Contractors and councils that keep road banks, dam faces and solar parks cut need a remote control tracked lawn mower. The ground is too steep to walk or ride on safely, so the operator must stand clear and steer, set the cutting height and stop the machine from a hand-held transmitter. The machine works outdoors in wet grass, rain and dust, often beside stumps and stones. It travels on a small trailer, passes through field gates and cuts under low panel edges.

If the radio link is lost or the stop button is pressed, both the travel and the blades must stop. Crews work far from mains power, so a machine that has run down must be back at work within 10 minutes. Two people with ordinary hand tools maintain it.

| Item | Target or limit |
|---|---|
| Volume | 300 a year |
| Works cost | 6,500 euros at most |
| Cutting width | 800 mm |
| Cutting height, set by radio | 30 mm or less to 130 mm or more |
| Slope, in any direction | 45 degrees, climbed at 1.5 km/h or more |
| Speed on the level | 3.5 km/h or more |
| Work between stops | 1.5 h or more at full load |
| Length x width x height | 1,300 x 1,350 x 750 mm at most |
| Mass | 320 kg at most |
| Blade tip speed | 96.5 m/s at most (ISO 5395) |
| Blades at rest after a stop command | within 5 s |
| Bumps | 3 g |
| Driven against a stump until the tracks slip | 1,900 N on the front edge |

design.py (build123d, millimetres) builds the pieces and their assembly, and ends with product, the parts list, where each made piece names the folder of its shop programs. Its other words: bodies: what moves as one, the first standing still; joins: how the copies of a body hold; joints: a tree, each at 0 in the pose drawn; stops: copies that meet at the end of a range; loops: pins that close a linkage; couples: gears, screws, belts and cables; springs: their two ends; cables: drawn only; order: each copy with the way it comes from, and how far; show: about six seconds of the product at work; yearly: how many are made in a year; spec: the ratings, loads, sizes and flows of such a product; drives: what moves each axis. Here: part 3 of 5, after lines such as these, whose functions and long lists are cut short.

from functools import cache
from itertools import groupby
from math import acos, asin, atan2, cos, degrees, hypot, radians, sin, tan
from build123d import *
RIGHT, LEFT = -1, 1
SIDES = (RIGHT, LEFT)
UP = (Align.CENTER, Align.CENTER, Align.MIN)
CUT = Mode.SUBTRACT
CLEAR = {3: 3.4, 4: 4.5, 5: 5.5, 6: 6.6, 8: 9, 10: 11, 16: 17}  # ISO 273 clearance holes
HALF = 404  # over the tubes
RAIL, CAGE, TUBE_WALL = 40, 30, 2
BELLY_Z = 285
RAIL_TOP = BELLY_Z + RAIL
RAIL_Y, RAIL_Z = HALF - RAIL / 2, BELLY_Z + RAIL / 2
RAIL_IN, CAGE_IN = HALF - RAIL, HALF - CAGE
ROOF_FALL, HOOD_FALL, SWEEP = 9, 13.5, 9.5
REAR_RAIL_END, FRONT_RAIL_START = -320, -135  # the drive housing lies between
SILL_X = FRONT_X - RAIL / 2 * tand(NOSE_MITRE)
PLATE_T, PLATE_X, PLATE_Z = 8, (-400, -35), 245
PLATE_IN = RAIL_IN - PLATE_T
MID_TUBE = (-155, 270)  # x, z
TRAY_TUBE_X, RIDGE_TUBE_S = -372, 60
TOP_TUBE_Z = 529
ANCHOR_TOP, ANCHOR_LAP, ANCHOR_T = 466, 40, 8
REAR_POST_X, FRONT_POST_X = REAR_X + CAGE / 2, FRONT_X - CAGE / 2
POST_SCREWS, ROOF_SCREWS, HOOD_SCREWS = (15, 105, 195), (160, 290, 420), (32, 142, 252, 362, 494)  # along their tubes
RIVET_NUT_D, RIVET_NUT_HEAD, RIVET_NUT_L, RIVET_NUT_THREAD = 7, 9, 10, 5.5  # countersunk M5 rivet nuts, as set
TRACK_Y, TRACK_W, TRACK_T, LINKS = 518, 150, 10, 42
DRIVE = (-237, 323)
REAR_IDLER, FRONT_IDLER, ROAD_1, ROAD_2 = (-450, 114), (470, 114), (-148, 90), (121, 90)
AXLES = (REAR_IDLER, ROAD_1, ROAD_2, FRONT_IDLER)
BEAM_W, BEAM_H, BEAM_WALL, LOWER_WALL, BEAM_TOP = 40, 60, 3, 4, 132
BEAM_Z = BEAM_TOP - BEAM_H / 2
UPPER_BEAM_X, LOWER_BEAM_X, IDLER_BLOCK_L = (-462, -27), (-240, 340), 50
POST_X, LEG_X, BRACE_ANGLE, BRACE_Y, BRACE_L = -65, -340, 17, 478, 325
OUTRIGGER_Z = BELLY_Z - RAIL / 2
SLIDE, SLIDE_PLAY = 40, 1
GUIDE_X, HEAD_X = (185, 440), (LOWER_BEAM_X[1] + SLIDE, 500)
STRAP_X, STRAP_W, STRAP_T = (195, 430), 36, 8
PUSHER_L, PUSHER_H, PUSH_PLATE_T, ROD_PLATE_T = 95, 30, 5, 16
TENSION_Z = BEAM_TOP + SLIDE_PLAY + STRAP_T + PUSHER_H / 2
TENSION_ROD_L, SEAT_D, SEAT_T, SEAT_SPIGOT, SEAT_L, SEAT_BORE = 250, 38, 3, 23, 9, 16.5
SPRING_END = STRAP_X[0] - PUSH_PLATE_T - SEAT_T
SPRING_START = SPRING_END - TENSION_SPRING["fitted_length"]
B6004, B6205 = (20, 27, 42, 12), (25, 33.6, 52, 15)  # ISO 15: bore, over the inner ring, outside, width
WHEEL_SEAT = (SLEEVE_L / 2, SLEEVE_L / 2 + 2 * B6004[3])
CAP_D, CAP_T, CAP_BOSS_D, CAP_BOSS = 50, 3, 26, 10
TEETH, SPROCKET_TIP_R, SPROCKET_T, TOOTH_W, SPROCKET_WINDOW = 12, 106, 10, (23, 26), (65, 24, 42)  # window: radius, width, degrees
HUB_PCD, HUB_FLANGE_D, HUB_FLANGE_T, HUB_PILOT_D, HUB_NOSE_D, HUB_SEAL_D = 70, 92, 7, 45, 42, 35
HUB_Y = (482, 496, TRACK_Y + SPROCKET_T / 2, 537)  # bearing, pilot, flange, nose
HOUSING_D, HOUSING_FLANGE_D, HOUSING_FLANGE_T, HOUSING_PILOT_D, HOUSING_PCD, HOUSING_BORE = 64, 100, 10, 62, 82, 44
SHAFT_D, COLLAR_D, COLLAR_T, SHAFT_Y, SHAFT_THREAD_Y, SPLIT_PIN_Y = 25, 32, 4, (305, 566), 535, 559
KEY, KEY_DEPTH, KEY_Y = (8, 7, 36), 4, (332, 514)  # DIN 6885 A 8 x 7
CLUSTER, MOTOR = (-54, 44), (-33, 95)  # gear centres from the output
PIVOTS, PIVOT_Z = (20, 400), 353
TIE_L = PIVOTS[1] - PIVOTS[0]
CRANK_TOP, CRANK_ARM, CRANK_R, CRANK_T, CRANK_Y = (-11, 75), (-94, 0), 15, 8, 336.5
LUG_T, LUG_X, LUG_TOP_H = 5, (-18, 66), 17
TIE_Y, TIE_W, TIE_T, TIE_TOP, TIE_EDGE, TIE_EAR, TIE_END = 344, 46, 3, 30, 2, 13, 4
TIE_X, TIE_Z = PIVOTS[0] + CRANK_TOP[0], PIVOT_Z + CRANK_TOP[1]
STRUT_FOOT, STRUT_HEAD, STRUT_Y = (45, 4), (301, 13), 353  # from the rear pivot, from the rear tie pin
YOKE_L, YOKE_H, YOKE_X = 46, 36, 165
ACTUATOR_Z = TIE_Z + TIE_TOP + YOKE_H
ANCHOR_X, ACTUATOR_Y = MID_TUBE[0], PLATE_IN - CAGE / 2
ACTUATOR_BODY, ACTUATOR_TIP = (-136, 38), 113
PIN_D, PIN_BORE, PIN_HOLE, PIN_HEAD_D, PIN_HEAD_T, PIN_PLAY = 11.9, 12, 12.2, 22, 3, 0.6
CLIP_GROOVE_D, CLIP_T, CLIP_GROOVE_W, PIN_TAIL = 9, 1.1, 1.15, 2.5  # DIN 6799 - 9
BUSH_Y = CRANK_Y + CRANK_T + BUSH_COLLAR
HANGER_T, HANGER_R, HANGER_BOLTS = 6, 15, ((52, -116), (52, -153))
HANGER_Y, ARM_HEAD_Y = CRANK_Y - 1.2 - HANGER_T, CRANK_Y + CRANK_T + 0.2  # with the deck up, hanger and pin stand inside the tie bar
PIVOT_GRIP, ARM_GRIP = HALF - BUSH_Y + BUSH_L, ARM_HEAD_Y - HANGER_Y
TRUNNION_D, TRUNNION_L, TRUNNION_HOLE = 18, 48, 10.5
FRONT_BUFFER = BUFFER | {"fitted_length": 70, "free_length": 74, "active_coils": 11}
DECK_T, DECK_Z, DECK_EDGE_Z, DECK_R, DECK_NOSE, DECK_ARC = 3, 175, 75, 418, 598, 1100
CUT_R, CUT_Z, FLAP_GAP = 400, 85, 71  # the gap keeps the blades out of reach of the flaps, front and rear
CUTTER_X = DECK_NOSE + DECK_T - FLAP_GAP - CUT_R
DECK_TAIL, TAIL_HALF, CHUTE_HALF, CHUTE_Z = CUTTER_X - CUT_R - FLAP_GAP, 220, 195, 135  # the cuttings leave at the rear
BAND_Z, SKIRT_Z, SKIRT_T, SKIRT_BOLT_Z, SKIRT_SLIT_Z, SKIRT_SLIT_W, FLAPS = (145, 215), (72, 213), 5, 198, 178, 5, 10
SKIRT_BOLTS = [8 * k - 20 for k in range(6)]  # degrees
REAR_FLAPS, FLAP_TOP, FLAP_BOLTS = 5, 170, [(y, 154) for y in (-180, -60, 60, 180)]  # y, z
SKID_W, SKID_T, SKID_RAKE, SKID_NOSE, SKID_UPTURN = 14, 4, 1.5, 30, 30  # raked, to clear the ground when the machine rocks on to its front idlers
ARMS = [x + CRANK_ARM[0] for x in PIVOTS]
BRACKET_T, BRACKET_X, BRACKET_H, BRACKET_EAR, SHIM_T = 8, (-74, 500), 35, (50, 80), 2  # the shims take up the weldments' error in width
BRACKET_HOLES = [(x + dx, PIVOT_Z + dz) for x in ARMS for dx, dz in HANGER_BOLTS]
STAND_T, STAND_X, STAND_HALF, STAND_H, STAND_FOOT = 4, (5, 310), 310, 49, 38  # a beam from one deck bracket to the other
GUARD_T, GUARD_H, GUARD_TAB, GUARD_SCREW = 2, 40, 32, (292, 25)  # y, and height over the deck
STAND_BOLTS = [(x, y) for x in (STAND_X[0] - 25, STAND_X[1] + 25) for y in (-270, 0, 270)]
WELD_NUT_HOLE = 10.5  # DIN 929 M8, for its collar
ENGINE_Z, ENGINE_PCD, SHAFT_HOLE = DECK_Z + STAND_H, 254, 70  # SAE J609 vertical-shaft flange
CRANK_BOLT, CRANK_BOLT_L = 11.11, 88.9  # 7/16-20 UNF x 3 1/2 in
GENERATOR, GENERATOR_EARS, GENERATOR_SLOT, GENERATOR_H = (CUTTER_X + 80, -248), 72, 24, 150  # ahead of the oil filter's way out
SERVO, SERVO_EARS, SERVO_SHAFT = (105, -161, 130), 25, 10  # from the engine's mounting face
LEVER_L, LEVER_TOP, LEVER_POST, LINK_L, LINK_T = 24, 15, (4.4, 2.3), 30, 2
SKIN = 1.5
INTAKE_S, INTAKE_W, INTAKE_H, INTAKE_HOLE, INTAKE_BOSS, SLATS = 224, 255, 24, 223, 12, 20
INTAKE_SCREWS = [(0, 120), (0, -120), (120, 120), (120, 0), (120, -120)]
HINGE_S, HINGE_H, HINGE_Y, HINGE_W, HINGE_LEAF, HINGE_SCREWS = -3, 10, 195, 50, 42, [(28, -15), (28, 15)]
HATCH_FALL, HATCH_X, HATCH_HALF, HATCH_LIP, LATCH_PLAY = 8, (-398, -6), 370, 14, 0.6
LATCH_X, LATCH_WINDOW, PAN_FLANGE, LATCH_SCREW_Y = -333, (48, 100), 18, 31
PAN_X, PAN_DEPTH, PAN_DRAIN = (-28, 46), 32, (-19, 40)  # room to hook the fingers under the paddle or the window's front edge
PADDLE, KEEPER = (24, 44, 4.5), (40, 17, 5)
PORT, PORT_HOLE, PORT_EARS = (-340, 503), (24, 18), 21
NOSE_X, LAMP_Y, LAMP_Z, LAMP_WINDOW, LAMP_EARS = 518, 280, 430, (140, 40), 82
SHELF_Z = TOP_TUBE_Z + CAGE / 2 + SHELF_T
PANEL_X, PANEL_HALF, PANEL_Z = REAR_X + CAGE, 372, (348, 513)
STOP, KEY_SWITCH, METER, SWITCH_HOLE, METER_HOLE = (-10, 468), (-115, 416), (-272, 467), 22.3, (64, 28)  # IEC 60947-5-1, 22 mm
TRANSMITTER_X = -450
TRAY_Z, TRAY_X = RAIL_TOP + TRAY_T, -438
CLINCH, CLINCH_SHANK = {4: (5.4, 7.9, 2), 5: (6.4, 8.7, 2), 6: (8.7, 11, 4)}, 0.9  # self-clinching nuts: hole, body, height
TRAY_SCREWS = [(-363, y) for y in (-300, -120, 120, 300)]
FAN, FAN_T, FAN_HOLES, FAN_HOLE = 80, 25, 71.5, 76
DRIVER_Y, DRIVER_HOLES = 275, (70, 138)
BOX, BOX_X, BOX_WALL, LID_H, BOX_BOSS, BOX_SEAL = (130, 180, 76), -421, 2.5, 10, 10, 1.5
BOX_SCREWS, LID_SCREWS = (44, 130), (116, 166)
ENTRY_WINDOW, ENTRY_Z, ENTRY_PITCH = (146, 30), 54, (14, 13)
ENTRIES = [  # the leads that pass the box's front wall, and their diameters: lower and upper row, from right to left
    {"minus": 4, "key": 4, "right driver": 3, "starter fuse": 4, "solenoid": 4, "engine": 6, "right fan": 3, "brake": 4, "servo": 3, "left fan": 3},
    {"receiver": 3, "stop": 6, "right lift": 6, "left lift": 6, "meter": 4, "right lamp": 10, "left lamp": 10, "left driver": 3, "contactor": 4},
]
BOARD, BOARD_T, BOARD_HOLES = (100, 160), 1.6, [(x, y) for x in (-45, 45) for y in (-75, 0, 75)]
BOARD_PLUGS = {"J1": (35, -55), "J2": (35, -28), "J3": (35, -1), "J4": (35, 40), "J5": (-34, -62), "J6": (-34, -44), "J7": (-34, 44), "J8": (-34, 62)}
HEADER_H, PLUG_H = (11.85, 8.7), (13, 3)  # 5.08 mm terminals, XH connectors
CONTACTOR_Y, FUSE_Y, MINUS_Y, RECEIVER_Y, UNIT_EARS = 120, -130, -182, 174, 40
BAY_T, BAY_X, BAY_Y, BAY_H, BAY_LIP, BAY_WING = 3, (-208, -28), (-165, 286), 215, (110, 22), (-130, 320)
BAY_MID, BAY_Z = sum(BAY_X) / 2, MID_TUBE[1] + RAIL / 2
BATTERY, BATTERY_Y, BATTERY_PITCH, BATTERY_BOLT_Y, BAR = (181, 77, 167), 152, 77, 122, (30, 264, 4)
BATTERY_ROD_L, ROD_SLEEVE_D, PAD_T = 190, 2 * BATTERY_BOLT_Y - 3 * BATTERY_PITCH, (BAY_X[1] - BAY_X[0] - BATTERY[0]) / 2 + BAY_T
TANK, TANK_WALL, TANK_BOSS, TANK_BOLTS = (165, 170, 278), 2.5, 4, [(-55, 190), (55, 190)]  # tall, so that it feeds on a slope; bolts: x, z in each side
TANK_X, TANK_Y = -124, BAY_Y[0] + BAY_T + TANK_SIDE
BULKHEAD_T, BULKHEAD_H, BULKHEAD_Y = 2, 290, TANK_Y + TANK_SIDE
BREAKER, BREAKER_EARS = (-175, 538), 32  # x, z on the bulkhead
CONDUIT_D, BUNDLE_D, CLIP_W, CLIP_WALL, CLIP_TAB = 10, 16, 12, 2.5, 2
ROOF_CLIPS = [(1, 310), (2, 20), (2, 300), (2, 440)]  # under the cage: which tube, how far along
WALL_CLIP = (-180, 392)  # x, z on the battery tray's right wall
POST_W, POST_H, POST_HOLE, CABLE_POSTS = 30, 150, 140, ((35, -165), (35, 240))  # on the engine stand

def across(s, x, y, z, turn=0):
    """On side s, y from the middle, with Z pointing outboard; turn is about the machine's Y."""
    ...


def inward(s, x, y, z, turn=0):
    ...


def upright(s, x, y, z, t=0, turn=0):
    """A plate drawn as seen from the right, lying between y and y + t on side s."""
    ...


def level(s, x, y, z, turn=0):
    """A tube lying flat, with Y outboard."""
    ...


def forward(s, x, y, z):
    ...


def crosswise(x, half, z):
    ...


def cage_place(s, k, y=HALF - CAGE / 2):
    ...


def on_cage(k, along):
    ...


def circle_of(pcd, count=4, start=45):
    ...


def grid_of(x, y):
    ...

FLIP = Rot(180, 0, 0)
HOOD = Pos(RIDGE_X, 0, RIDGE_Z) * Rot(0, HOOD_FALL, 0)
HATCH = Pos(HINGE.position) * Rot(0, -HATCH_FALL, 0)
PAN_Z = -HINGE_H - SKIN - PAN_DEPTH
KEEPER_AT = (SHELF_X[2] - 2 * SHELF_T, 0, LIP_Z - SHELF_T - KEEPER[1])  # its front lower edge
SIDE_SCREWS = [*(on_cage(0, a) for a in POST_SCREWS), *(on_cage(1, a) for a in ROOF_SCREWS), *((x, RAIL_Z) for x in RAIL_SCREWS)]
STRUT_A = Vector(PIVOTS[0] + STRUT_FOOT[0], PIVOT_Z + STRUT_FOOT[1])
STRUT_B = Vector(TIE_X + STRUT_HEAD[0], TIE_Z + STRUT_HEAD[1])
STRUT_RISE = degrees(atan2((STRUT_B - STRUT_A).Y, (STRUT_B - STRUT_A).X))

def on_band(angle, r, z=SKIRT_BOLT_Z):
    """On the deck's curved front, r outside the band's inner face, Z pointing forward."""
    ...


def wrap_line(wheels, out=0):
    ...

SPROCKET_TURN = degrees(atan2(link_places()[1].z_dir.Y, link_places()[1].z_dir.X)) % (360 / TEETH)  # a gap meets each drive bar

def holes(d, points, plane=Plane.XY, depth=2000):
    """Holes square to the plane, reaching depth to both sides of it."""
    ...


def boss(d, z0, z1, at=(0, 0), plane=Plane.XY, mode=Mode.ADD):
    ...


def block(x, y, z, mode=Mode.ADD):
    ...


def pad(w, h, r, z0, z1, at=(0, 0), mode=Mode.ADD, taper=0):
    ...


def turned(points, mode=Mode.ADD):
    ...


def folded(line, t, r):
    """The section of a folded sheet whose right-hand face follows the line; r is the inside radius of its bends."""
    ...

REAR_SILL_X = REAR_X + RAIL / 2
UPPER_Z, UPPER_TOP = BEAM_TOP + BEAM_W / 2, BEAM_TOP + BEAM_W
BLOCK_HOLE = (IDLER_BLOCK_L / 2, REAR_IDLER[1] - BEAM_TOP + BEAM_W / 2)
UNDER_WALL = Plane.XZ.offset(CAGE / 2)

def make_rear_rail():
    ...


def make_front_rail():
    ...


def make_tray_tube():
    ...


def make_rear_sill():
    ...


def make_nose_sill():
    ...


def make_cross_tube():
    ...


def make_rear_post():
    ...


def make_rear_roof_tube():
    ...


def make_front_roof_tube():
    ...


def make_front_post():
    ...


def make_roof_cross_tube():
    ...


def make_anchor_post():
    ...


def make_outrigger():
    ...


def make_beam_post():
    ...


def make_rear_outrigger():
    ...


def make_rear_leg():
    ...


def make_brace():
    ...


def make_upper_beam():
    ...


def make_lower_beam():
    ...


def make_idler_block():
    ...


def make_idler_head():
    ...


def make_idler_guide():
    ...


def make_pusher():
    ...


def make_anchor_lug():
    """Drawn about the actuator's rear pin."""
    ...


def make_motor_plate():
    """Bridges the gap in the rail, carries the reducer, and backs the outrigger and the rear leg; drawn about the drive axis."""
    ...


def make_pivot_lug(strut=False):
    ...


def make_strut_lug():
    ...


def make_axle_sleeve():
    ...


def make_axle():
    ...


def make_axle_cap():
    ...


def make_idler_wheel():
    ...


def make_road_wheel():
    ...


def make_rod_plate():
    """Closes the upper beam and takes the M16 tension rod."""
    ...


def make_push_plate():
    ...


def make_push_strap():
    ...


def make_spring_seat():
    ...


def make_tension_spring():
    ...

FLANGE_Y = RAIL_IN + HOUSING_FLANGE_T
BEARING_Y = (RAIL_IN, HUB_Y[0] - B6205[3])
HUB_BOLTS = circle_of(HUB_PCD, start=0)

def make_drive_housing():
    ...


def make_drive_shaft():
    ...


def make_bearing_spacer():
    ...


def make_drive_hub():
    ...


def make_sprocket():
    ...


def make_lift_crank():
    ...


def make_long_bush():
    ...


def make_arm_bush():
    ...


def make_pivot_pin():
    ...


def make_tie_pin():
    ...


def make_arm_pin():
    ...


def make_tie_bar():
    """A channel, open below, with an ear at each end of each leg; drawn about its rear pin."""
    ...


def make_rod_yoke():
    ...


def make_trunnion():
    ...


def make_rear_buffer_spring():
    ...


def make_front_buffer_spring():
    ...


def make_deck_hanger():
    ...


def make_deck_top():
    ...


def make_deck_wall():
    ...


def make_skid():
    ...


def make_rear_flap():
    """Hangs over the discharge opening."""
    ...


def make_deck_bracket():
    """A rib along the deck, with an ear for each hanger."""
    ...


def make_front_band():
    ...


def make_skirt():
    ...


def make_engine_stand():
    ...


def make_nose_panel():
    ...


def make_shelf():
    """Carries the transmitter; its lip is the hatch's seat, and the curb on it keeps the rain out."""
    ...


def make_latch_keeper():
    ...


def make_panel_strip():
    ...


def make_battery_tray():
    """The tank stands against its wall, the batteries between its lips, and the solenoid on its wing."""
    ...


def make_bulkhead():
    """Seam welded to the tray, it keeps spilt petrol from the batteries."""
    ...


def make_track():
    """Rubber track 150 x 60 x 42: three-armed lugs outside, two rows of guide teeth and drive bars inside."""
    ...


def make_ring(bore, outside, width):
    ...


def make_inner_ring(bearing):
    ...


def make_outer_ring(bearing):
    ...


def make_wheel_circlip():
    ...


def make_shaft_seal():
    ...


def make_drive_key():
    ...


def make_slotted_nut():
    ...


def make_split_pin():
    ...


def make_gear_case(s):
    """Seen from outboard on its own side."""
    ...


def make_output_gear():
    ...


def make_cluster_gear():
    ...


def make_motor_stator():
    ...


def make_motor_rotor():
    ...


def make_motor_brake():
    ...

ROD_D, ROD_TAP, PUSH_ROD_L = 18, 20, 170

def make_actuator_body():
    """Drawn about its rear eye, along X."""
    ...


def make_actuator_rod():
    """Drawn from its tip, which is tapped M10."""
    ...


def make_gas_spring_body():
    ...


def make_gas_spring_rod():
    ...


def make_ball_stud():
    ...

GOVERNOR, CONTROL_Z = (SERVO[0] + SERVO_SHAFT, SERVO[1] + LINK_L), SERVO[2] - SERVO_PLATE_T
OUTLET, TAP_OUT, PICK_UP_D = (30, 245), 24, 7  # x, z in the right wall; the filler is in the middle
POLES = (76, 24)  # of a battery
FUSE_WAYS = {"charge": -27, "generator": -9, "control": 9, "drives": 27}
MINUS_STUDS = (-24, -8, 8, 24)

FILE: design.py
def make_battery():
    with BuildPart() as part:
        pad(*BATTERY[:2], 4, 0, BATTERY[2])
        chamfer(part.edges().group_by(Axis.Z)[0], 2)
        for s in SIDES:
            block((s * POLES[0] - 6, s * POLES[0] + 6), (POLES[1] - 6, POLES[1] + 6), (BATTERY[2], BATTERY[2] + 3))
    return part.part


def make_battery_pad():
    """Squeezed from 4 mm between the batteries and a lip of their tray."""
    with BuildPart() as part:
        Box(PAD_T, 2 * BAY_LIP[0], 14, align=UP)
    return part.part


def eared(w, ears=UNIT_EARS, t=4):
    pad(2 * ears + 12, w, 4, 0, t)
    holes(CLEAR[4], [(s * ears, 0) for s in SIDES])


def make_contactor():
    with BuildPart() as part:
        eared(30)
        pad(58, 52, 8, 0, 62)
        for s in SIDES:
            boss(8, 62, 76, (s * 16, 0))
    return part.part


def make_fuse_box():
    with BuildPart() as part:
        eared(24)
        pad(62, 72, 3, 0, 22)
        boss(8, 22, 30, (-22, 0))
        for y in FUSE_WAYS.values():
            pad(22, 12, 1, 22, 28, (0, y))
            boss(5, 22, 30, (22, y))
    return part.part


def make_main_breaker():
    with BuildPart() as part:
        pad(2 * BREAKER_EARS + 14, 20, 4, 0, 3)
        pad(48, 46, 4, 0, 30)
        pad(14, 10, 2, 30, 38, (0, 15))  # button and reset lever
        for s in SIDES:
            boss(6, 30, 44, (s * 13, -6))
        holes(CLEAR[5], [(s * BREAKER_EARS, 0) for s in SIDES])
    return part.part


def entry(name):
    """Where that lead passes the entry plate: y, height over the tray, and its diameter."""
    row = int(name in ENTRIES[1])
    column = list(ENTRIES[row]).index(name) - (len(ENTRIES[row]) - 1) / 2
    return column * ENTRY_PITCH[0], ENTRY_Z + (row - 0.5) * ENTRY_PITCH[1], ENTRIES[row][name]


def box_rim(z0, z1):
    """The wall of the control box, with a column in each corner."""
    pad(*BOX[:2], 7, z0, z1)
    pad(BOX[0] - 2 * BOX_WALL, BOX[1] - 2 * BOX_WALL, 7, z0, z1, mode=CUT)
    for at in grid_of(*LID_SCREWS):
        boss(11, z0, z1, at)


def make_control_box():
    with BuildPart() as part:
        box_rim(BOX_WALL, BOX[2])
        pad(*BOX[:2], 7, 0, BOX_WALL)
        for at in BOARD_HOLES:
            boss(7, 0, BOX_BOSS, at)
        for at in grid_of(*BOX_SCREWS):
            boss(9, 0, 8, at)
        holes(3, BOARD_HOLES, Plane.XY.offset(BOX_BOSS), 7)
        holes(4, grid_of(*BOX_SCREWS), depth=7)
        holes(4, grid_of(*LID_SCREWS), Plane.XY.offset(BOX[2]), 12)
        with Locations((BOX[0] / 2, 0, ENTRY_Z)):
            Box(4 * BOX_WALL, *ENTRY_WINDOW, mode=CUT)
    return part.part


def make_box_seal():
    """Squeezed from 2 mm."""
    with BuildPart() as part:
        box_rim(0, BOX_SEAL)
        holes(CLEAR[4], grid_of(*LID_SCREWS))
    return part.part


def make_box_lid():
    with BuildPart() as part:
        box_rim(0, LID_H - BOX_WALL)
        pad(*BOX[:2], 7, LID_H - BOX_WALL, LID_H)
        holes(CLEAR[4], grid_of(*LID_SCREWS))
    return part.part


def make_entry_plate():
    """Its lips hold it in the box's window, and a membrane grips each lead."""
    (w, h), face = ENTRY_WINDOW, BOX[0] / 2
    with BuildPart() as part:
        for x, lip in (((face, face + 3), 4), ((face - BOX_WALL, face), 0), ((face - BOX_WALL - 1.5, face - BOX_WALL), 0.8)):
            block(x, (-w / 2 - lip, w / 2 + lip), (ENTRY_Z - h / 2 - lip, ENTRY_Z + h / 2 + lip))
        for y, z, d in (entry(name) for row in ENTRIES for name in row):
            holes(d, [(y, z)], Plane.YZ)
    return part.part


def make_minus_bar():
    with BuildPart() as part:
        eared(24)
        pad(66, 24, 3, 0, 16)
        for x in MINUS_STUDS:
            boss(6, 16, 30, (x, 0))
    return part.part


def make_line_fuse():
    with BuildPart() as part:
        Box(30, 12, 24)
        boss(6, -20, 20, plane=Plane.YZ)
    return part.part


def clip_eye(d):
    """The middle of a cable clip's loop, from its screw."""
    return Vector(0, -d / 2 - CLIP_WALL - 6, d / 2 + CLIP_WALL)


def make_cable_clip(d):
    eye = clip_eye(d)
    with BuildPart() as part:
        boss(d + 2 * CLIP_WALL, -CLIP_W / 2, CLIP_W / 2, (eye.Y, eye.Z), Plane.YZ)
        block((-CLIP_W / 2, CLIP_W / 2), (eye.Y, 5), (0, CLIP_TAB))
        block((-CLIP_W / 2, CLIP_W / 2), (eye.Y - 1, eye.Y + d / 3), (0, CLIP_WALL))
        holes(d, [(eye.Y, eye.Z)], Plane.YZ)
        holes(CLEAR[5], [(0, 0)])
    return part.part


def make_receiver():
    with BuildPart() as part:
        eared(20)
        pad(56, 34, 3, 0, 16)
        boss(6, 16, 70, (-20, 0))
    return part.part


def make_starter_solenoid():
    with BuildPart() as part:
        eared(22, 32, 3)
        boss(40, 0, 42)
        pad(46, 42, 6, 42, 56)
        for s in SIDES:
            boss(6, 56, 72, (s * 13, 0))
    return part.part


def make_motor_driver():
    with BuildPart() as part:
        pad(96, 150, 3, 0, 4)
        pad(96, 124, 3, 4, 34)
        with Locations((-10, 0, 34)), GridLocations(10, 0, 8, 1):
            Box(2.5, 124, 16, align=UP)
        block((32, 46), (-55, 55), (34, 44))  # terminal strip
        holes(CLEAR[4], grid_of(*DRIVER_HOLES))
    return part.part

def make_fan():
    with BuildPart() as part:
        pad(FAN, FAN, 4, 0, FAN_T)
        holes(FAN_HOLE, [(0, 0)])
        boss(32, 0, FAN_T - 2)
        with PolarLocations(0, 2, 45, 180):
            Box(FAN_HOLE + 2, 4, 3, align=UP)
        with Locations((0, 0, 13)), PolarLocations(25.5, 7):
            Box(21, 20, 1.5, rotation=(40, 0, 0))
        holes(CLEAR[4], grid_of(FAN_HOLES, FAN_HOLES))
    return part.part


def make_stop_switch():
    with BuildPart() as part:
        boss(22, -42, 0)
        turned([(0, 0), (30, 0), (30, 2), (16, 4), (16, 12), (0, 12)])
    return part.part


def make_stop_button():
    with BuildPart() as part:
        turned([(0, 12), (12, 12), (12, 20), (20, 22), (20, 30), (16, 34), (0, 35)])
    return part.part


def make_key_switch():
    with BuildPart() as part:
        boss(22, -40, 0)
        turned([(0, 0), (15, 0), (15, 4), (12, 5), (12, 18), (15, 18), (15, 26, 1.5), (0, 26)])
    return part.part


def make_switch_key():
    with BuildPart() as part:
        boss(18, 26, 28)
        pad(5, 22, 2, 28, 42)
    return part.part


def make_switch_nut():
    with BuildPart() as part:
        hexagon(28, 5)
        holes(22, [(0, 0)])
    return part.part


def make_battery_meter():
    w, h = (v - 0.4 for v in METER_HOLE)
    with BuildPart() as part:
        pad(w + 8, h + 8, 2, 0, 2)
        pad(w - 6, h - 6, 1, 1.4, 2, mode=CUT)
        pad(w, h, 1, -20, 0)
        for s in SIDES:  # snap barbs
            with BuildSketch(Plane.XZ):
                Polygon((s * w / 2, -SKIN), (s * (w / 2 + 0.7), -SKIN), (s * w / 2, -7), align=None)
            extrude(amount=4, both=True)
            block(sorted((s * (w / 2 - 1.2), s * (w / 2 - 3))), (-h, h), (-20, 0), CUT)
    return part.part


def make_charge_port():
    with BuildPart() as part:
        with BuildSketch():
            add(Face(wrap_line([((-PORT_EARS, 0), 6), ((0, 0), 17), ((PORT_EARS, 0), 6), ((0, 0), 17)])))
        extrude(amount=3, dir=(0, 0, 1))
        pad(31, 30, 4, 3, 11)
        pad(14, 8, 2, 5, 11, (0, -16))
        boss(7, -11, 11, (17, 7), Plane.YZ)
        pad(PORT_HOLE[0] - 0.6, PORT_HOLE[1] - 0.6, 2, -22, 0)
        holes(CLEAR[4], [(s * PORT_EARS, 0) for s in SIDES])
    return part.part


def make_lamp_body():
    w, h = LAMP_WINDOW
    with BuildPart() as part:
        pad(2 * LAMP_EARS + 14, 20, 5, 0, 3)
        pad(w + 8, h + 8, 4, 0, 36)
        with Locations((0, 0, 36)), GridLocations(12, 0, 12, 1):
            Box(3, h, 8, align=UP)
        pad(w - 2, h - 2, 2, 0, 16, mode=CUT)
        holes(CLEAR[5], [(s * LAMP_EARS, 0) for s in SIDES])
    return part.part


def make_lamp_lens():
    with BuildPart() as part:
        pad(LAMP_WINDOW[0] - 2, LAMP_WINDOW[1] - 2, 2, 1, 3)
    return part.part


def make_lamp_reflector():
    with BuildPart() as part:
        pad(LAMP_WINDOW[0] - 2, LAMP_WINDOW[1] - 2, 2, 3, 16)
        with Locations((0, 0, 3)), GridLocations(22.5, 0, 6, 1):
            Cone(11, 4, 11, align=UP, mode=CUT)
    return part.part


def make_lamp_plug():
    with BuildPart() as part:
        Box(26, 14, 20)
        Box(42, 11, 16)
    return part.part


def make_terminal_plug(poles):
    """What stands out of a keyed 5.08 mm header."""
    with BuildPart() as part:
        Box(11, 5.08 * poles, PLUG_H[0], align=UP)
        with Locations((-5.5, 0, 7)), GridLocations(0, 5.08, 1, poles):
            Cylinder(1.7, 4, rotation=(0, 90, 0), mode=CUT)
    return part.part


def make_signal_plug():
    with BuildPart() as part:
        Box(4.5, 9.8, PLUG_H[1], align=UP)
    return part.part


def make_intake():
    """Louvred filter cover, 255 square."""
    inner, pitch = INTAKE_HOLE + 8, (INTAKE_W - 15) / SLATS
    with BuildPart() as part:
        pad(INTAKE_W, INTAKE_W, 3, 0, INTAKE_H - 10)
        pad(inner, inner, 3, 0, INTAKE_H, mode=CUT)
        block((-INTAKE_W / 2, -INTAKE_W / 2 + 13), (-INTAKE_W / 2, INTAKE_W / 2), (INTAKE_H - 10, INTAKE_H))
        with BuildSketch(Plane.XZ):
            with Locations(*((INTAKE_W / 2 - pitch * k, INTAKE_H) for k in range(1, SLATS + 1))):
                Polygon((0, -11), (5, -11), (10.5, -1), (10.5, 0), (6, 0), align=None)
        extrude(amount=INTAKE_W / 2, both=True)
        for at in INTAKE_SCREWS:
            boss(12, 0, INTAKE_BOSS, at)
            boss(10, INTAKE_BOSS, INTAKE_H, at, mode=CUT)
        holes(CLEAR[4], INTAKE_SCREWS)
    return part.part


def hinge_leaf(way):
    pad(HINGE_LEAF - 7, HINGE_W, 3, -HINGE_H, -0.3, (way * (HINGE_LEAF + 7) / 2, 0))
    holes(5, [(way * x, y) for x, y in HINGE_SCREWS], Plane.XY.offset(-HINGE_H), 8)


def make_fixed_hinge_leaf():
    with BuildPart() as part:
        hinge_leaf(1)
        for y in ((-HINGE_W / 2, -10.1), (10.1, HINGE_W / 2)):
            boss(12, *y, plane=Plane.XZ)
            block((0, 10), y, (-5, -0.3))
        boss(5, -HINGE_W / 2, HINGE_W / 2, plane=Plane.XZ)
    return part.part


def make_moving_hinge_leaf():
    with BuildPart() as part:
        hinge_leaf(-1)
        boss(12, -10, 10, plane=Plane.XZ)
        block((-10, 0), (-10, 10), (-5, -0.3))
        holes(5.05, [(0, 0)], Plane.XZ)
    return part.part


def make_latch_body():
    with BuildPart() as part:
        pad(28, 80, 8, SKIN, SKIN + 7)
        boss(18, -6, SKIN)
        holes(10.1, [(0, 0)])
        holes(4, [(0, s * LATCH_SCREW_Y) for s in SIDES], depth=SKIN + 6)
    return part.part


def make_latch_knob():
    with BuildPart() as part:
        pad(*PADDLE[:2], 6, PAN_DEPTH - 2 - PADDLE[2], PAN_DEPTH - 2)
        boss(14, SKIN + 7.1, SKIN + 9)
        boss(10, -6.1, PAN_DEPTH - 2)
        block((-3.5, 3.5), (-3.5, 3.5), (-9, -6.1))
        boss(6, -9, 1, mode=CUT)
    return part.part


def make_latch_cam():
    keeper = (HATCH.inverse() * Pos(KEEPER_AT)).position - Vector(LATCH_X, 0, PAN_Z)
    with BuildPart() as part:
        with BuildSketch(Plane.XZ):
            add(folded([(10, -6.1), (-36, -6.1), (-43, keeper.Z - LATCH_PLAY), (keeper.X - 6, keeper.Z - LATCH_PLAY)], 3, 1))
        extrude(amount=8, both=True)
        block((-3.5, 3.5), (-3.5, 3.5), (-10, -6), CUT)
    return part.part


# The transmitter, drawn from its underside
TX, TX_SEAM, TX_TOP, STICK_Y = (104, 226), 30, 50, 76
HANDLE = (40, 94)  # a foot
TX_KEYS = [(-36, 13 * k - 32.5) for k in range(6)]
TX_TOGGLES = [(41, s * y) for s in SIDES for y in (44, 59, 74)]


def make_transmitter_base():
    with BuildPart() as part:
        for z, less in ((0, 16), (14, 4), (TX_SEAM, 0)):
            with BuildSketch(Plane.XY.offset(z)):
                RectangleRounded(TX[0] - less, TX[1] - less, 22 - less / 2)
        loft(ruled=True)
        pad(TX[0] - 20, TX[1] - 24, 12, 3, TX_SEAM, mode=CUT)
    return part.part


def make_transmitter_top():
    with BuildPart() as part:
        pad(*TX, 22, TX_SEAM, TX_TOP - 3)
        fillet(part.edges().group_by(Axis.Z)[-1], 6)
        for s in SIDES:
            pad(68, 68, 18, TX_TOP - 3, TX_TOP, (0, s * STICK_Y), taper=40)
            boss(50, TX_TOP - 8, TX_TOP, (0, s * STICK_Y), mode=CUT)
        pad(TX[0] - 8, TX[1] - 8, 18, TX_SEAM, TX_TOP - 11, mode=CUT)
        holes(9, grid_of(2 * HANDLE[0], 2 * HANDLE[1]))
    return part.part


def make_transmitter_gimbal():
    with BuildPart() as part:
        turned([(0, -8), (25, -8), (25, 0), (22, 0), (19, -5), (0, -5)])
        pad(14, 38, 4, -5, -1)
    return part.part


def make_transmitter_stick():
    with BuildPart() as part:
        turned([(0, -1), (2.5, -1), (2.5, 14), (4.5, 15), (4.5, 28, 1), (0, 28)])
    return part.part


def make_transmitter_screen():
    with BuildPart() as part:
        pad(48, 68, 3, 0, 1.5)
        pad(34, 58, 1, 1, 1.5, mode=CUT)
    return part.part


def make_transmitter_knob(d, h):
    with BuildPart() as part:
        turned([(0, 0), (d / 2, 0), (d / 2 - 0.5, h, 1), (0, h)])
    return part.part


def make_transmitter_toggle():
    with BuildPart() as part:
        hexagon(9, 3)
        turned([(0, 3), (2.5, 3), (2.5, 7), (1.2, 7), (1.8, 17), (0, 18)])
    return part.part


def make_transmitter_handle():
    x = HANDLE[0]
    with BuildPart() as part:
        with BuildLine() as path:
            FilletPolyline((-x, 0, 0), (-x, 0, 12), (-48, 36, 46), (48, 36, 46), (x, 0, 12), (x, 0, 0), radius=15)
        with BuildSketch():
            with Locations((-x, 0)):
                Circle(4.5)
        sweep(path=path.line)
        boss(11, -26, 26, (36, 46), Plane.YZ)
        for s in SIDES:  # each foot is riveted through the case
            boss(9, -8, 0, (s * x, 0))
            boss(10, 0, 2, (s * x, 0))
            boss(10, -10, -8, (s * x, 0))
    return part.part


# ---------------------------------------------------------------- bought: fasteners

HEX = {4: (7, 2.8, 3.2), 5: (8, 3.5, 4.7), 6: (10, 4, 5.2), 8: (13, 5.3, 6.8), 10: (16, 6.4, 8.4), CRANK_BOLT: (16, 7, 0), 16: (24, 10, 14.8)}  # flats, head, nut
WASHER = {6: (6.4, 18, 1.6), 8: (8.4, 16, 1.6), 10: (10.5, 20, 2), 16: (17, 40, 6)}
BLADE_WASHER = (17, 30, 3)


def hexagon(flats, h, z=0):
    with BuildSketch(Plane.XY.offset(z)) as sketch:
        RegularPolygon(flats / 2, 6, major_radius=False)
    extrude(sketch.sketch, h)


def make_hex_bolt(d, length):
    with BuildPart() as part:
        hexagon(*HEX[d][:2])
        boss(d, -length, 0)
    return part.part


def make_socket_screw(d, length, head, h, crown=0.5):
    with BuildPart() as part:
        turned([(0, -length), (d / 2, -length), (d / 2, 0), (head / 2, 0), (head / 2, h, crown), (0, h)])
        with BuildSketch(Plane.XY.offset(h)):
            RegularPolygon(0.33 * d, 6)
        extrude(amount=-h / 2, mode=CUT)
    return part.part


def make_cap_screw(d, length):
    return make_socket_screw(d, length, {5: 8.5, 8: 13}[d], d)


def make_button_screw(d, length):
    return make_socket_screw(d, length, 1.9 * d, 0.55 * d, 0.4 * d)


def make_pan_screw(d, length):
    return make_socket_screw(d, length, {3: 5.6, 4: 8}[d], {3: 2.4, 4: 3.1}[d], 1.2)


def make_nut(d, collar=0, h=None):
    with BuildPart() as part:
        hexagon(HEX[d][0], h or HEX[d][2])
        if collar:
            boss(HEX[d][0] - 1, HEX[d][2], HEX[d][2] + collar)
        holes(d, [(0, 0)])
    return part.part


def make_clinch_nut(d):
    with BuildPart() as part:
        boss(CLINCH[d][1], 0, CLINCH[d][2])
        boss(CLINCH[d][0], -CLINCH_SHANK, 0)
        holes(d, [(0, 0)])
    return part.part


def make_rivet_nut():
    """As set: the head lies flush, and the shank has bulged behind the wall."""
    r, head, bore, back = RIVET_NUT_D / 2, RIVET_NUT_HEAD / 2, CLEAR[5] / 2, -TUBE_WALL
    start = RIVET_NUT_THREAD - RIVET_NUT_L
    with BuildPart() as part:
        turned([(bore, 0), (head, 0), (r, r - head), (r, back), (head, back), (head, back - 1.5), (r, back - 1.5), (r, -RIVET_NUT_L), (2.5, -RIVET_NUT_L), (2.5, start), (bore, start)])
    return part.part


def make_cup_square_bolt():
    with BuildPart() as part:
        turned([(0, -30), (4, -30), (4, 0), (9, 0), (9, 1.5), (5, 4), (0, 4.5)])
        block((-4.2, 4.2), (-4.2, 4.2), (-3, 0))
    return part.part


def make_weld_nut():
    with BuildPart() as part:
        hexagon(14, 6.5)
        boss(WELD_NUT_HOLE - 0.1, -0.9, 0)
        holes(8, [(0, 0)])
    return part.part


def make_rod(d, z0, z1):
    with BuildPart() as part:
        boss(d, z0, z1)
    return part.part


def make_e_clip():
    with BuildPart() as part:
        add(make_ring(CLIP_GROOVE_D, 18.5, CLIP_T))
        block((0, 10), (-3.8, 3.8), (0, CLIP_T), CUT)
    return part.part


# ---------------------------------------------------------------- assembly; the right side's copies come first

WHEELS = [(s, k, e) for s in SIDES for k in range(4) for e in SIDES]  # side, axle, hand
NUT_X = SPRING_START - SEAT_T - HEX[16][2]
TIE_PINS = [(TIE_X, TIE_Y, TIE_Z), (TIE_X + TIE_L, TIE_Y, TIE_Z), (ANCHOR_X, ACTUATOR_Y, ACTUATOR_Z)]
BUFFER_X = (ACTUATOR_TIP + 2, YOKE_X + TRUNNION_D / 2 + 2)
BUFFER_END = BUFFER_X[1] + FRONT_BUFFER["fitted_length"]
BRACKET_Y = HANGER_Y + HANGER_T + SHIM_T
GENERATOR_BOLTS = [Pos(GENERATOR[0] + s * GENERATOR_EARS, GENERATOR[1], ENGINE_Z) for s in SIDES]
ENGINE = Pos(CUTTER_X, 0, ENGINE_Z)
HORN_AT, GOVERNOR_AT = (Vector(CUTTER_X + GOVERNOR[0], y, ENGINE_Z + SERVO[2]) for y in (SERVO[1], GOVERNOR[1]))
LINK_EYES = [at + Vector(-LEVER_L, 0, LEVER_TOP + 0.15) for at in (HORN_AT, GOVERNOR_AT)]
PAN = HATCH * Pos(LATCH_X, 0, PAN_Z)
TRANSMITTER = Pos(TRANSMITTER_X, 0, SHELF_Z)
BATTERY_Z = BAY_Z + BAY_T
TANK_AT = Pos(TANK_X, TANK_Y, BATTERY_Z)
BREAKER_AT = across(LEFT, BREAKER[0], BULKHEAD_Y + BULKHEAD_T, BREAKER[1], -90)
BOX_AT = Pos(BOX_X, 0, TRAY_Z)
BRAKE_AT = Pos(*GENERATOR, ENGINE_Z + GENERATOR_H)
BLADES = [Pos(CUTTER_X, 0, CUT_Z) * Rot(0, 0, a) for a in (0, 180)]
FLAP_PLACES = [Pos(DECK_TAIL, y, z) * Rot(0, -90, 0) for y, z in FLAP_BOLTS]
GUARD_PLACES = [Pos(x, s * GUARD_SCREW[0], DECK_Z + GUARD_SCREW[1]) * Rot(0, 90 * e, 0) for x, e in zip(STAND_X, SIDES) for s in SIDES]
PLUG = (190, HALF - 13, 528)
TAP = TANK_AT * Pos(OUTLET[0], -TANK[1] / 2 - TAP_OUT, OUTLET[1]) * Rot(0, 0, -90)
LINE_FUSE = Pos(-270, 253, 492)
HOOD_SIDE_SCREWS = [on_cage(2, a) for a in HOOD_SCREWS]


def wheel_place(s, k, e, z=0):
    return Pos(0, s * TRACK_Y, 0) * across(e, AXLES[k][0], z, AXLES[k][1])


def shaft_place(s, y=0, at=(0, 0), turn=0):
    return across(s, DRIVE[0] + at[0], y, DRIVE[1] + at[1], turn)


def hub_place(s, y=0):
    return shaft_place(s, y, turn=-SPROCKET_TURN)


def strut_place(s, end):
    return across(s, end.X, STRUT_Y, end.Y, -STRUT_RISE)


def leg_place(s, x, y, z, heading):
    return Plane((x, s * y, z), x_dir=heading, z_dir=(-s, 0, 0)).location


def lug_place(s, k, y):
    return upright(s, PIVOTS[k], y, PIVOT_Z, LUG_T) * Pos(0, 0, LUG_T * k) * Rot(0, 180 * k, 0)


def clip_place(x, y, z, facing):
    """A cable clip on an upright face that looks to the left (1) or right (-1); its loop hangs under the screw."""
    return Pos(x, y, z) * Rot(0, 0, 90 + 90 * facing) * Rot(90, 0, 0)


def roof_clip(s, k):
    which, along = ROOF_CLIPS[k]
    return cage_place(s, which) * UNDER_WALL.location * Pos(along, 0) * Rot(0, 0, 90 + 90 * s)


RIVET_NUTS = [across(s, x, HALF, z) for s in SIDES for x, z in SIDE_SCREWS + HOOD_SIDE_SCREWS]
RIVET_NUTS += [roof_clip(s, k) for s in SIDES for k in range(len(ROOF_CLIPS))] + [Pos(*at, RAIL_TOP) for at in TRAY_SCREWS]
BAY_CLIP = clip_place(WALL_CLIP[0], BAY_Y[0], WALL_CLIP[1], RIGHT)
POST_CLIPS = [clip_place(x, y + s * LUG_T, ENGINE_Z + POST_HOLE, s) for s, (x, y) in zip(SIDES, CABLE_POSTS)]


def header(name):
    return BOX_AT * Pos(*BOARD_PLUGS[name], BOX_BOSS + HEADER_H[name > "J4"])


def copies(piece, places):
    return [place * piece for place in places]


if __name__ == "__main__":
    m8_bolt, m8_nut, m10_nut = make_hex_bolt(8, 20), make_nut(8, 2.4), make_nut(10, 3)
    panel_screw, short_screw, m10_washer = make_button_screw(5, 12), make_button_screw(5, 8), make_ring(*WASHER[10])
    m4_nut, m5_nut = make_nut(4, 1.8), make_nut(5, 1.5)
    assembly = Compound(children=[
        crosswise(REAR_SILL_X, RAIL_Y, RAIL_Z) * make_rear_sill(),  # Rear sill-1
        *copies(make_rear_rail(), [level(s, REAR_SILL_X, RAIL_Y, RAIL_Z) for s in SIDES]),  # Rear rail
        *copies(make_front_rail(), [level(s, FRONT_RAIL_START, RAIL_Y, RAIL_Z) for s in SIDES]),  # Front rail
        *copies(make_nose_sill(), [level(s, SILL_X, RAIL_Y, RAIL_Z, SWEEP - 90) for s in SIDES]),  # Nose sill
        *copies(make_motor_plate(), [upright(s, DRIVE[0], PLATE_IN, DRIVE[1], PLATE_T) for s in SIDES]),  # Motor plate
        crosswise(MID_TUBE[0], PLATE_IN, MID_TUBE[1]) * make_cross_tube(),  # Cross tube-1
        crosswise(TRAY_TUBE_X, PLATE_IN, RAIL_Z) * make_tray_tube(),  # Tray tube-1
        *copies(make_rear_post(), [cage_place(s, 0) for s in SIDES]),  # Rear post
        *copies(make_rear_roof_tube(), [cage_place(s, 1) for s in SIDES]),  # Rear roof tube
        *copies(make_front_roof_tube(), [cage_place(s, 2) for s in SIDES]),  # Front roof tube
        *copies(make_front_post(), [cage_place(s, 3) for s in SIDES]),  # Front post
        *copies(make_roof_cross_tube(), [crosswise(REAR_POST_X, CAGE_IN, TOP_TUBE_Z), HOOD * crosswise(RIDGE_TUBE_S, CAGE_IN, -CAGE / 2)]),  # Roof cross tube
        *copies(make_anchor_post(), [upright(s, ANCHOR_X, ACTUATOR_Y, BAY_Z, turn=90) for s in SIDES]),  # Anchor post
        *copies(make_anchor_lug(), [upright(s, ANCHOR_X, y, ACTUATOR_Z, ANCHOR_T) for s in SIDES for y in (PLATE_IN - CAGE - ANCHOR_T, PLATE_IN)]),  # Anchor lug
        *copies(make_outrigger(), [leg_place(s, POST_X, TRACK_Y, OUTRIGGER_Z, (0, -s, 0)) for s in SIDES]),  # Outrigger
        *copies(make_beam_post(), [leg_place(s, POST_X, TRACK_Y, UPPER_TOP, (0, 0, 1)) for s in SIDES]),  # Beam post
        *copies(make_rear_outrigger(), [leg_place(s, LEG_X, RAIL_Y, UPPER_Z, (0, s, 0)) for s in SIDES]),  # Rear outrigger
        *copies(make_rear_leg(), [leg_place(s, LEG_X, RAIL_Y, BELLY_Z, (0, 0, -1)) for s in SIDES]),  # Rear leg
        *copies(make_brace(), [level(s, POST_X + BEAM_W / 2, BRACE_Y, OUTRIGGER_Z, -BRACE_ANGLE) for s in SIDES]),  # Brace
        *copies(make_upper_beam(), [upright(s, UPPER_BEAM_X[0], TRACK_Y, UPPER_Z) for s in SIDES]),  # Upper beam
        *copies(make_lower_beam(), [upright(s, LOWER_BEAM_X[0], TRACK_Y, BEAM_Z) for s in SIDES]),  # Lower beam
        *copies(make_idler_block(), [upright(s, REAR_IDLER[0] - BLOCK_HOLE[0], TRACK_Y, BEAM_TOP - BEAM_W / 2) for s in SIDES]),  # Idler block
        *copies(make_rod_plate(), [forward(s, UPPER_BEAM_X[1], TRACK_Y, UPPER_Z) for s in SIDES]),  # Rod plate
        *copies(make_pivot_lug(), [lug_place(s, k, y) for s in SIDES for k, y in ((0, HALF - LUG_T), (1, HALF - LUG_T), (1, RAIL_IN))]),  # Pivot lug
        *copies(make_strut_lug(), [lug_place(s, 0, RAIL_IN) for s in SIDES]),  # Strut lug
        Pos(0, 0, BAY_Z) * make_battery_tray(),  # Battery tray-1
        upright(LEFT, 0, BULKHEAD_Y, BATTERY_Z, BULKHEAD_T) * make_bulkhead(),  # Bulkhead-1
        Location() * make_nose_panel(),  # Nose panel-1
        Location() * make_shelf(),  # Shelf-1
        Pos(KEEPER_AT) * Plane.YZ.location * make_latch_keeper(),  # Latch keeper-1
        Plane.YZ.offset(PANEL_X).location * make_panel_strip(),  # Panel strip-1
        *copies(make_rivet_nut(), RIVET_NUTS),  # Rivet nut
        # Undercarriage
        *copies(make_idler_guide(), [upright(s, GUIDE_X[0], TRACK_Y, BEAM_Z) for s in SIDES]),  # Idler guide
        *copies(make_idler_head(), [upright(s, HEAD_X[0], TRACK_Y, BEAM_Z + SLIDE_PLAY) for s in SIDES]),  # Idler head
        *copies(make_push_strap(), [Pos(sum(STRAP_X) / 2, s * TRACK_Y, BEAM_TOP + SLIDE_PLAY) for s in SIDES]),  # Push strap
        *copies(make_pusher(), [upright(s, STRAP_X[0], TRACK_Y, TENSION_Z) for s in SIDES]),  # Pusher
        *copies(make_push_plate(), [forward(s, STRAP_X[0] - PUSH_PLATE_T, TRACK_Y, TENSION_Z) for s in SIDES]),  # Push plate
        *copies(make_rod(16, -TENSION_ROD_L, 0), [forward(s, UPPER_BEAM_X[1] + TENSION_ROD_L, TRACK_Y, TENSION_Z) for s in SIDES]),  # Tension rod
        *copies(make_nut(16, h=8), [forward(s, NUT_X - 8, TRACK_Y, TENSION_Z) for s in SIDES]),  # Lock nut
        *copies(make_nut(16), [forward(s, NUT_X, TRACK_Y, TENSION_Z) for s in SIDES]),  # Tension nut
        *copies(make_spring_seat(), [forward(s, x, TRACK_Y, TENSION_Z) * turn for s in SIDES for x, turn in ((SPRING_START - SEAT_T, Location()), (SPRING_END + SEAT_T, FLIP))]),  # Spring seat
        *copies(make_tension_spring(), [forward(s, SPRING_START, TRACK_Y, TENSION_Z) for s in SIDES]),  # Tension spring
        *copies(make_axle_sleeve(), [across(s, x, TRACK_Y, z) for s in SIDES for x, z in AXLES]),  # Axle sleeve
        *copies(make_axle(), [across(s, x, TRACK_Y, z) for s in SIDES for x, z in AXLES]),  # Axle
        *copies(make_idler_wheel(), [wheel_place(*w) for w in WHEELS if w[1] in (0, 3)]),  # Idler wheel
        *copies(make_road_wheel(), [wheel_place(*w) for w in WHEELS if w[1] in (1, 2)]),  # Road wheel
        *copies(make_inner_ring(B6004), [wheel_place(*w, WHEEL_SEAT[0] + k * B6004[3]) for w in WHEELS for k in (0, 1)]),  # Wheel bearing inner
        *copies(make_outer_ring(B6004), [wheel_place(*w, WHEEL_SEAT[0] + k * B6004[3]) for w in WHEELS for k in (0, 1)]),  # Wheel bearing outer
        *copies(make_wheel_circlip(), [wheel_place(*w, WHEEL_SEAT[1] + 0.05) for w in WHEELS]),  # Wheel circlip
        *copies(make_axle_cap(), [wheel_place(*w, WHEEL_SEAT[1]) for w in WHEELS]),  # Axle cap
        *copies(make_hex_bolt(10, 25), [wheel_place(*w, WHEEL_SEAT[1] + CAP_BOSS + CAP_T) for w in WHEELS]),  # Axle bolt
        *copies(make_track(), [upright(s, 0, TRACK_Y, 0) for s in SIDES]),  # Track
        # Track drives
        shaft_place(RIGHT) * make_gear_case(RIGHT),  # Right gear case-1
        shaft_place(LEFT) * make_gear_case(LEFT),  # Left gear case-1
        *copies(make_output_gear(), [hub_place(s) for s in SIDES]),  # Output gear
        *copies(make_cluster_gear(), [shaft_place(s, at=CLUSTER) for s in SIDES]),  # Cluster gear
        *copies(make_motor_stator(), [shaft_place(s, at=MOTOR) for s in SIDES]),  # Motor stator
        *copies(make_motor_rotor(), [shaft_place(s, at=MOTOR) for s in SIDES]),  # Motor rotor
        *copies(make_motor_brake(), [shaft_place(s, at=MOTOR) for s in SIDES]),  # Motor brake
        *copies(make_drive_housing(), [shaft_place(s) for s in SIDES]),  # Drive housing
        *copies(make_cap_screw(8, 30), [shaft_place(s, FLANGE_Y, at) for s in SIDES for at in circle_of(HOUSING_PCD)]),  # Housing screw
        *copies(make_inner_ring(B6205), [shaft_place(s, y) for s in SIDES for y in BEARING_Y]),  # Drive bearing inner
        *copies(make_outer_ring(B6205), [shaft_place(s, y) for s in SIDES for y in BEARING_Y]),  # Drive bearing outer
        *copies(make_bearing_spacer(), [shaft_place(s, RAIL_IN + B6205[3]) for s in SIDES]),  # Bearing spacer

        *copies(make_shaft_seal(), [shaft_place(s, HUB_Y[0] + 2) for s in SIDES]),  # Shaft seal
        *copies(make_drive_shaft(), [hub_place(s) for s in SIDES]),  # Drive shaft
        *copies(make_drive_key(), [hub_place(s, y) * Pos(SHAFT_D / 2 - KEY_DEPTH, 0, 0) for s in SIDES for y in KEY_Y]),  # Drive key
        *copies(make_drive_hub(), [hub_place(s) for s in SIDES]),  # Drive hub
        *copies(make_sprocket(), [hub_place(s, HUB_Y[2] - SPROCKET_T) for s in SIDES]),  # Sprocket
        *copies(m10_washer, [hub_place(s, HUB_Y[2] + HUB_FLANGE_T) * Pos(at) for s in SIDES for at in HUB_BOLTS]),  # Sprocket washer
        *copies(make_hex_bolt(10, 20), [hub_place(s, HUB_Y[2] + HUB_FLANGE_T + 2) * Pos(at) for s in SIDES for at in HUB_BOLTS]),  # Sprocket bolt
        *copies(make_ring(*WASHER[16]), [hub_place(s, HUB_Y[3]) for s in SIDES]),  # Hub washer
        *copies(make_slotted_nut(), [hub_place(s, HUB_Y[3] + WASHER[16][2]) for s in SIDES]),  # Slotted nut
        *copies(make_split_pin(), [hub_place(s, SPLIT_PIN_Y) for s in SIDES]),  # Split pin
        # Deck lift
        *copies(make_lift_crank(), [upright(s, x, CRANK_Y, PIVOT_Z, CRANK_T) for s in SIDES for x in PIVOTS]),  # Lift crank
        *copies(make_long_bush(), [inward(s, x + dx, BUSH_Y, PIVOT_Z + dz) for s in SIDES for x in PIVOTS for dx, dz in ((0, 0), CRANK_TOP)]),  # Long bush
        *copies(make_arm_bush(), [across(s, x, CRANK_Y, PIVOT_Z) for s in SIDES for x in ARMS]),  # Arm bush
        *copies(make_pivot_pin(), [inward(s, x, HALF, PIVOT_Z) for s in SIDES for x in PIVOTS]),  # Pivot pin
        *copies(make_e_clip(), [inward(s, x, HALF - PIVOT_GRIP - PIN_PLAY, PIVOT_Z, 90) for s in SIDES for x in PIVOTS]),  # Pivot clip
        *copies(make_arm_pin(), [inward(s, x, ARM_HEAD_Y, PIVOT_Z) for s in SIDES for x in ARMS]),  # Arm pin
        *copies(make_e_clip(), [inward(s, x, HANGER_Y - PIN_PLAY, PIVOT_Z, 90) for s in SIDES for x in ARMS]),  # Arm clip
        *copies(make_tie_pin(), [inward(s, x, y + TIE_W / 2, z) for s in SIDES for x, y, z in TIE_PINS]),  # Tie pin
        *copies(make_e_clip(), [inward(s, x, y - TIE_W / 2 - PIN_PLAY, z, 90) for s in SIDES for x, y, z in TIE_PINS]),  # Tie clip
        *copies(make_tie_bar(), [Pos(TIE_X, s * TIE_Y, TIE_Z) for s in SIDES]),  # Tie bar
        *copies(make_rod_yoke(), [Pos(YOKE_X, s * TIE_Y, TIE_Z + TIE_TOP) for s in SIDES]),  # Rod yoke
        *copies(make_trunnion(), [inward(s, YOKE_X, TIE_Y + TIE_W / 2 + PIN_PLAY, ACTUATOR_Z) for s in SIDES]),  # Trunnion
        *copies(make_actuator_body(), [Pos(ANCHOR_X, s * ACTUATOR_Y, ACTUATOR_Z) for s in SIDES]),  # Actuator body
        *copies(make_actuator_rod(), [forward(s, ACTUATOR_TIP, ACTUATOR_Y, ACTUATOR_Z) for s in SIDES]),  # Actuator rod
        *copies(make_rod(10, -PUSH_ROD_L, 0), [forward(s, ACTUATOR_TIP - ROD_TAP + PUSH_ROD_L, ACTUATOR_Y, ACTUATOR_Z) for s in SIDES]),  # Push rod
        *copies(m10_washer, [forward(s, x, ACTUATOR_Y, ACTUATOR_Z) for s in SIDES for x in (ACTUATOR_TIP, YOKE_X - TRUNNION_D / 2 - 2, YOKE_X + TRUNNION_D / 2, BUFFER_END)]),  # Buffer washer
        *copies(make_rear_buffer_spring(), [forward(s, BUFFER_X[0], ACTUATOR_Y, ACTUATOR_Z) for s in SIDES]),  # Rear buffer spring
        *copies(make_front_buffer_spring(), [forward(s, BUFFER_X[1], ACTUATOR_Y, ACTUATOR_Z) for s in SIDES]),  # Front buffer spring
        *copies(m10_nut, [forward(s, BUFFER_END + 2, ACTUATOR_Y, ACTUATOR_Z) for s in SIDES]),  # Buffer nut
        *copies(make_gas_spring_body(), [strut_place(s, STRUT_A) for s in SIDES]),  # Gas spring body
        *copies(make_gas_spring_rod(), [strut_place(s, STRUT_B) for s in SIDES]),  # Gas spring rod
        *copies(make_ball_stud(), [strut_place(s, end) for s in SIDES for end in (STRUT_A, STRUT_B)]),  # Ball stud
        *copies(m8_nut, [across(s, end.X, RAIL_IN + t, end.Y) for s in SIDES for end, t in ((STRUT_A, LUG_T), (STRUT_B, TIE_T))]),  # Stud nut
        *copies(make_deck_hanger(), [upright(s, x, HANGER_Y, PIVOT_Z, HANGER_T) for s in SIDES for x in ARMS]),  # Deck hanger
        *copies(m10_washer, [inward(s, x, BRACKET_Y, z) for s in SIDES for x, z in BRACKET_HOLES]),  # Hanger shim
        *copies(make_hex_bolt(10, 30), [across(s, x, BRACKET_Y + BRACKET_T, z) for s in SIDES for x, z in BRACKET_HOLES]),  # Hanger bolt
        *copies(m10_nut, [inward(s, x, HANGER_Y, z) for s in SIDES for x, z in BRACKET_HOLES]),  # Hanger nut
        # Deck, engine and cutter
        Pos(0, 0, DECK_Z - DECK_T) * make_deck_top(),  # Deck top-1
        Pos(0, 0, DECK_EDGE_Z) * make_deck_wall(),  # Deck wall-1
        *copies(make_skid(), [Pos(0, s * (DECK_R + SKID_W / 2), DECK_EDGE_Z) for s in SIDES]),  # Skid
        Pos(DECK_NOSE - DECK_ARC, 0, 0) * make_front_band(),  # Front band-1
        *copies(make_deck_bracket(), [upright(s, 0, BRACKET_Y, 0, BRACKET_T) for s in SIDES]),  # Deck bracket
        Pos(DECK_NOSE - DECK_ARC, 0, 0) * make_skirt(),  # Skirt-1
        *copies(make_ring(*WASHER[6]), [on_band(a, DECK_T + SKIRT_T) for a in SKIRT_BOLTS]),  # Skirt washer
        *copies(make_hex_bolt(6, 30), [on_band(a, DECK_T + SKIRT_T + WASHER[6][2]) for a in SKIRT_BOLTS]),  # Skirt bolt
        *copies(make_nut(6, 1.8), [on_band(a, 0) * FLIP for a in SKIRT_BOLTS]),  # Skirt nut
        Plane.YZ.offset(DECK_TAIL - SKIRT_T).location * make_rear_flap(),  # Rear flap-1
        *copies(make_ring(*WASHER[6]), [at * Pos(0, 0, SKIRT_T) for at in FLAP_PLACES]),  # Flap washer
        *copies(make_hex_bolt(6, 20), [at * Pos(0, 0, SKIRT_T + WASHER[6][2]) for at in FLAP_PLACES]),  # Flap bolt
        *copies(make_nut(6, 1.8), [at * Pos(0, 0, -DECK_T) * FLIP for at in FLAP_PLACES]),  # Flap nut
        Pos(0, 0, DECK_Z) * make_engine_stand(),  # Engine stand-1
        *copies(make_hex_bolt(8, 16), [Pos(*at, DECK_Z - DECK_T) * FLIP for at in STAND_BOLTS]),  # Stand bolt
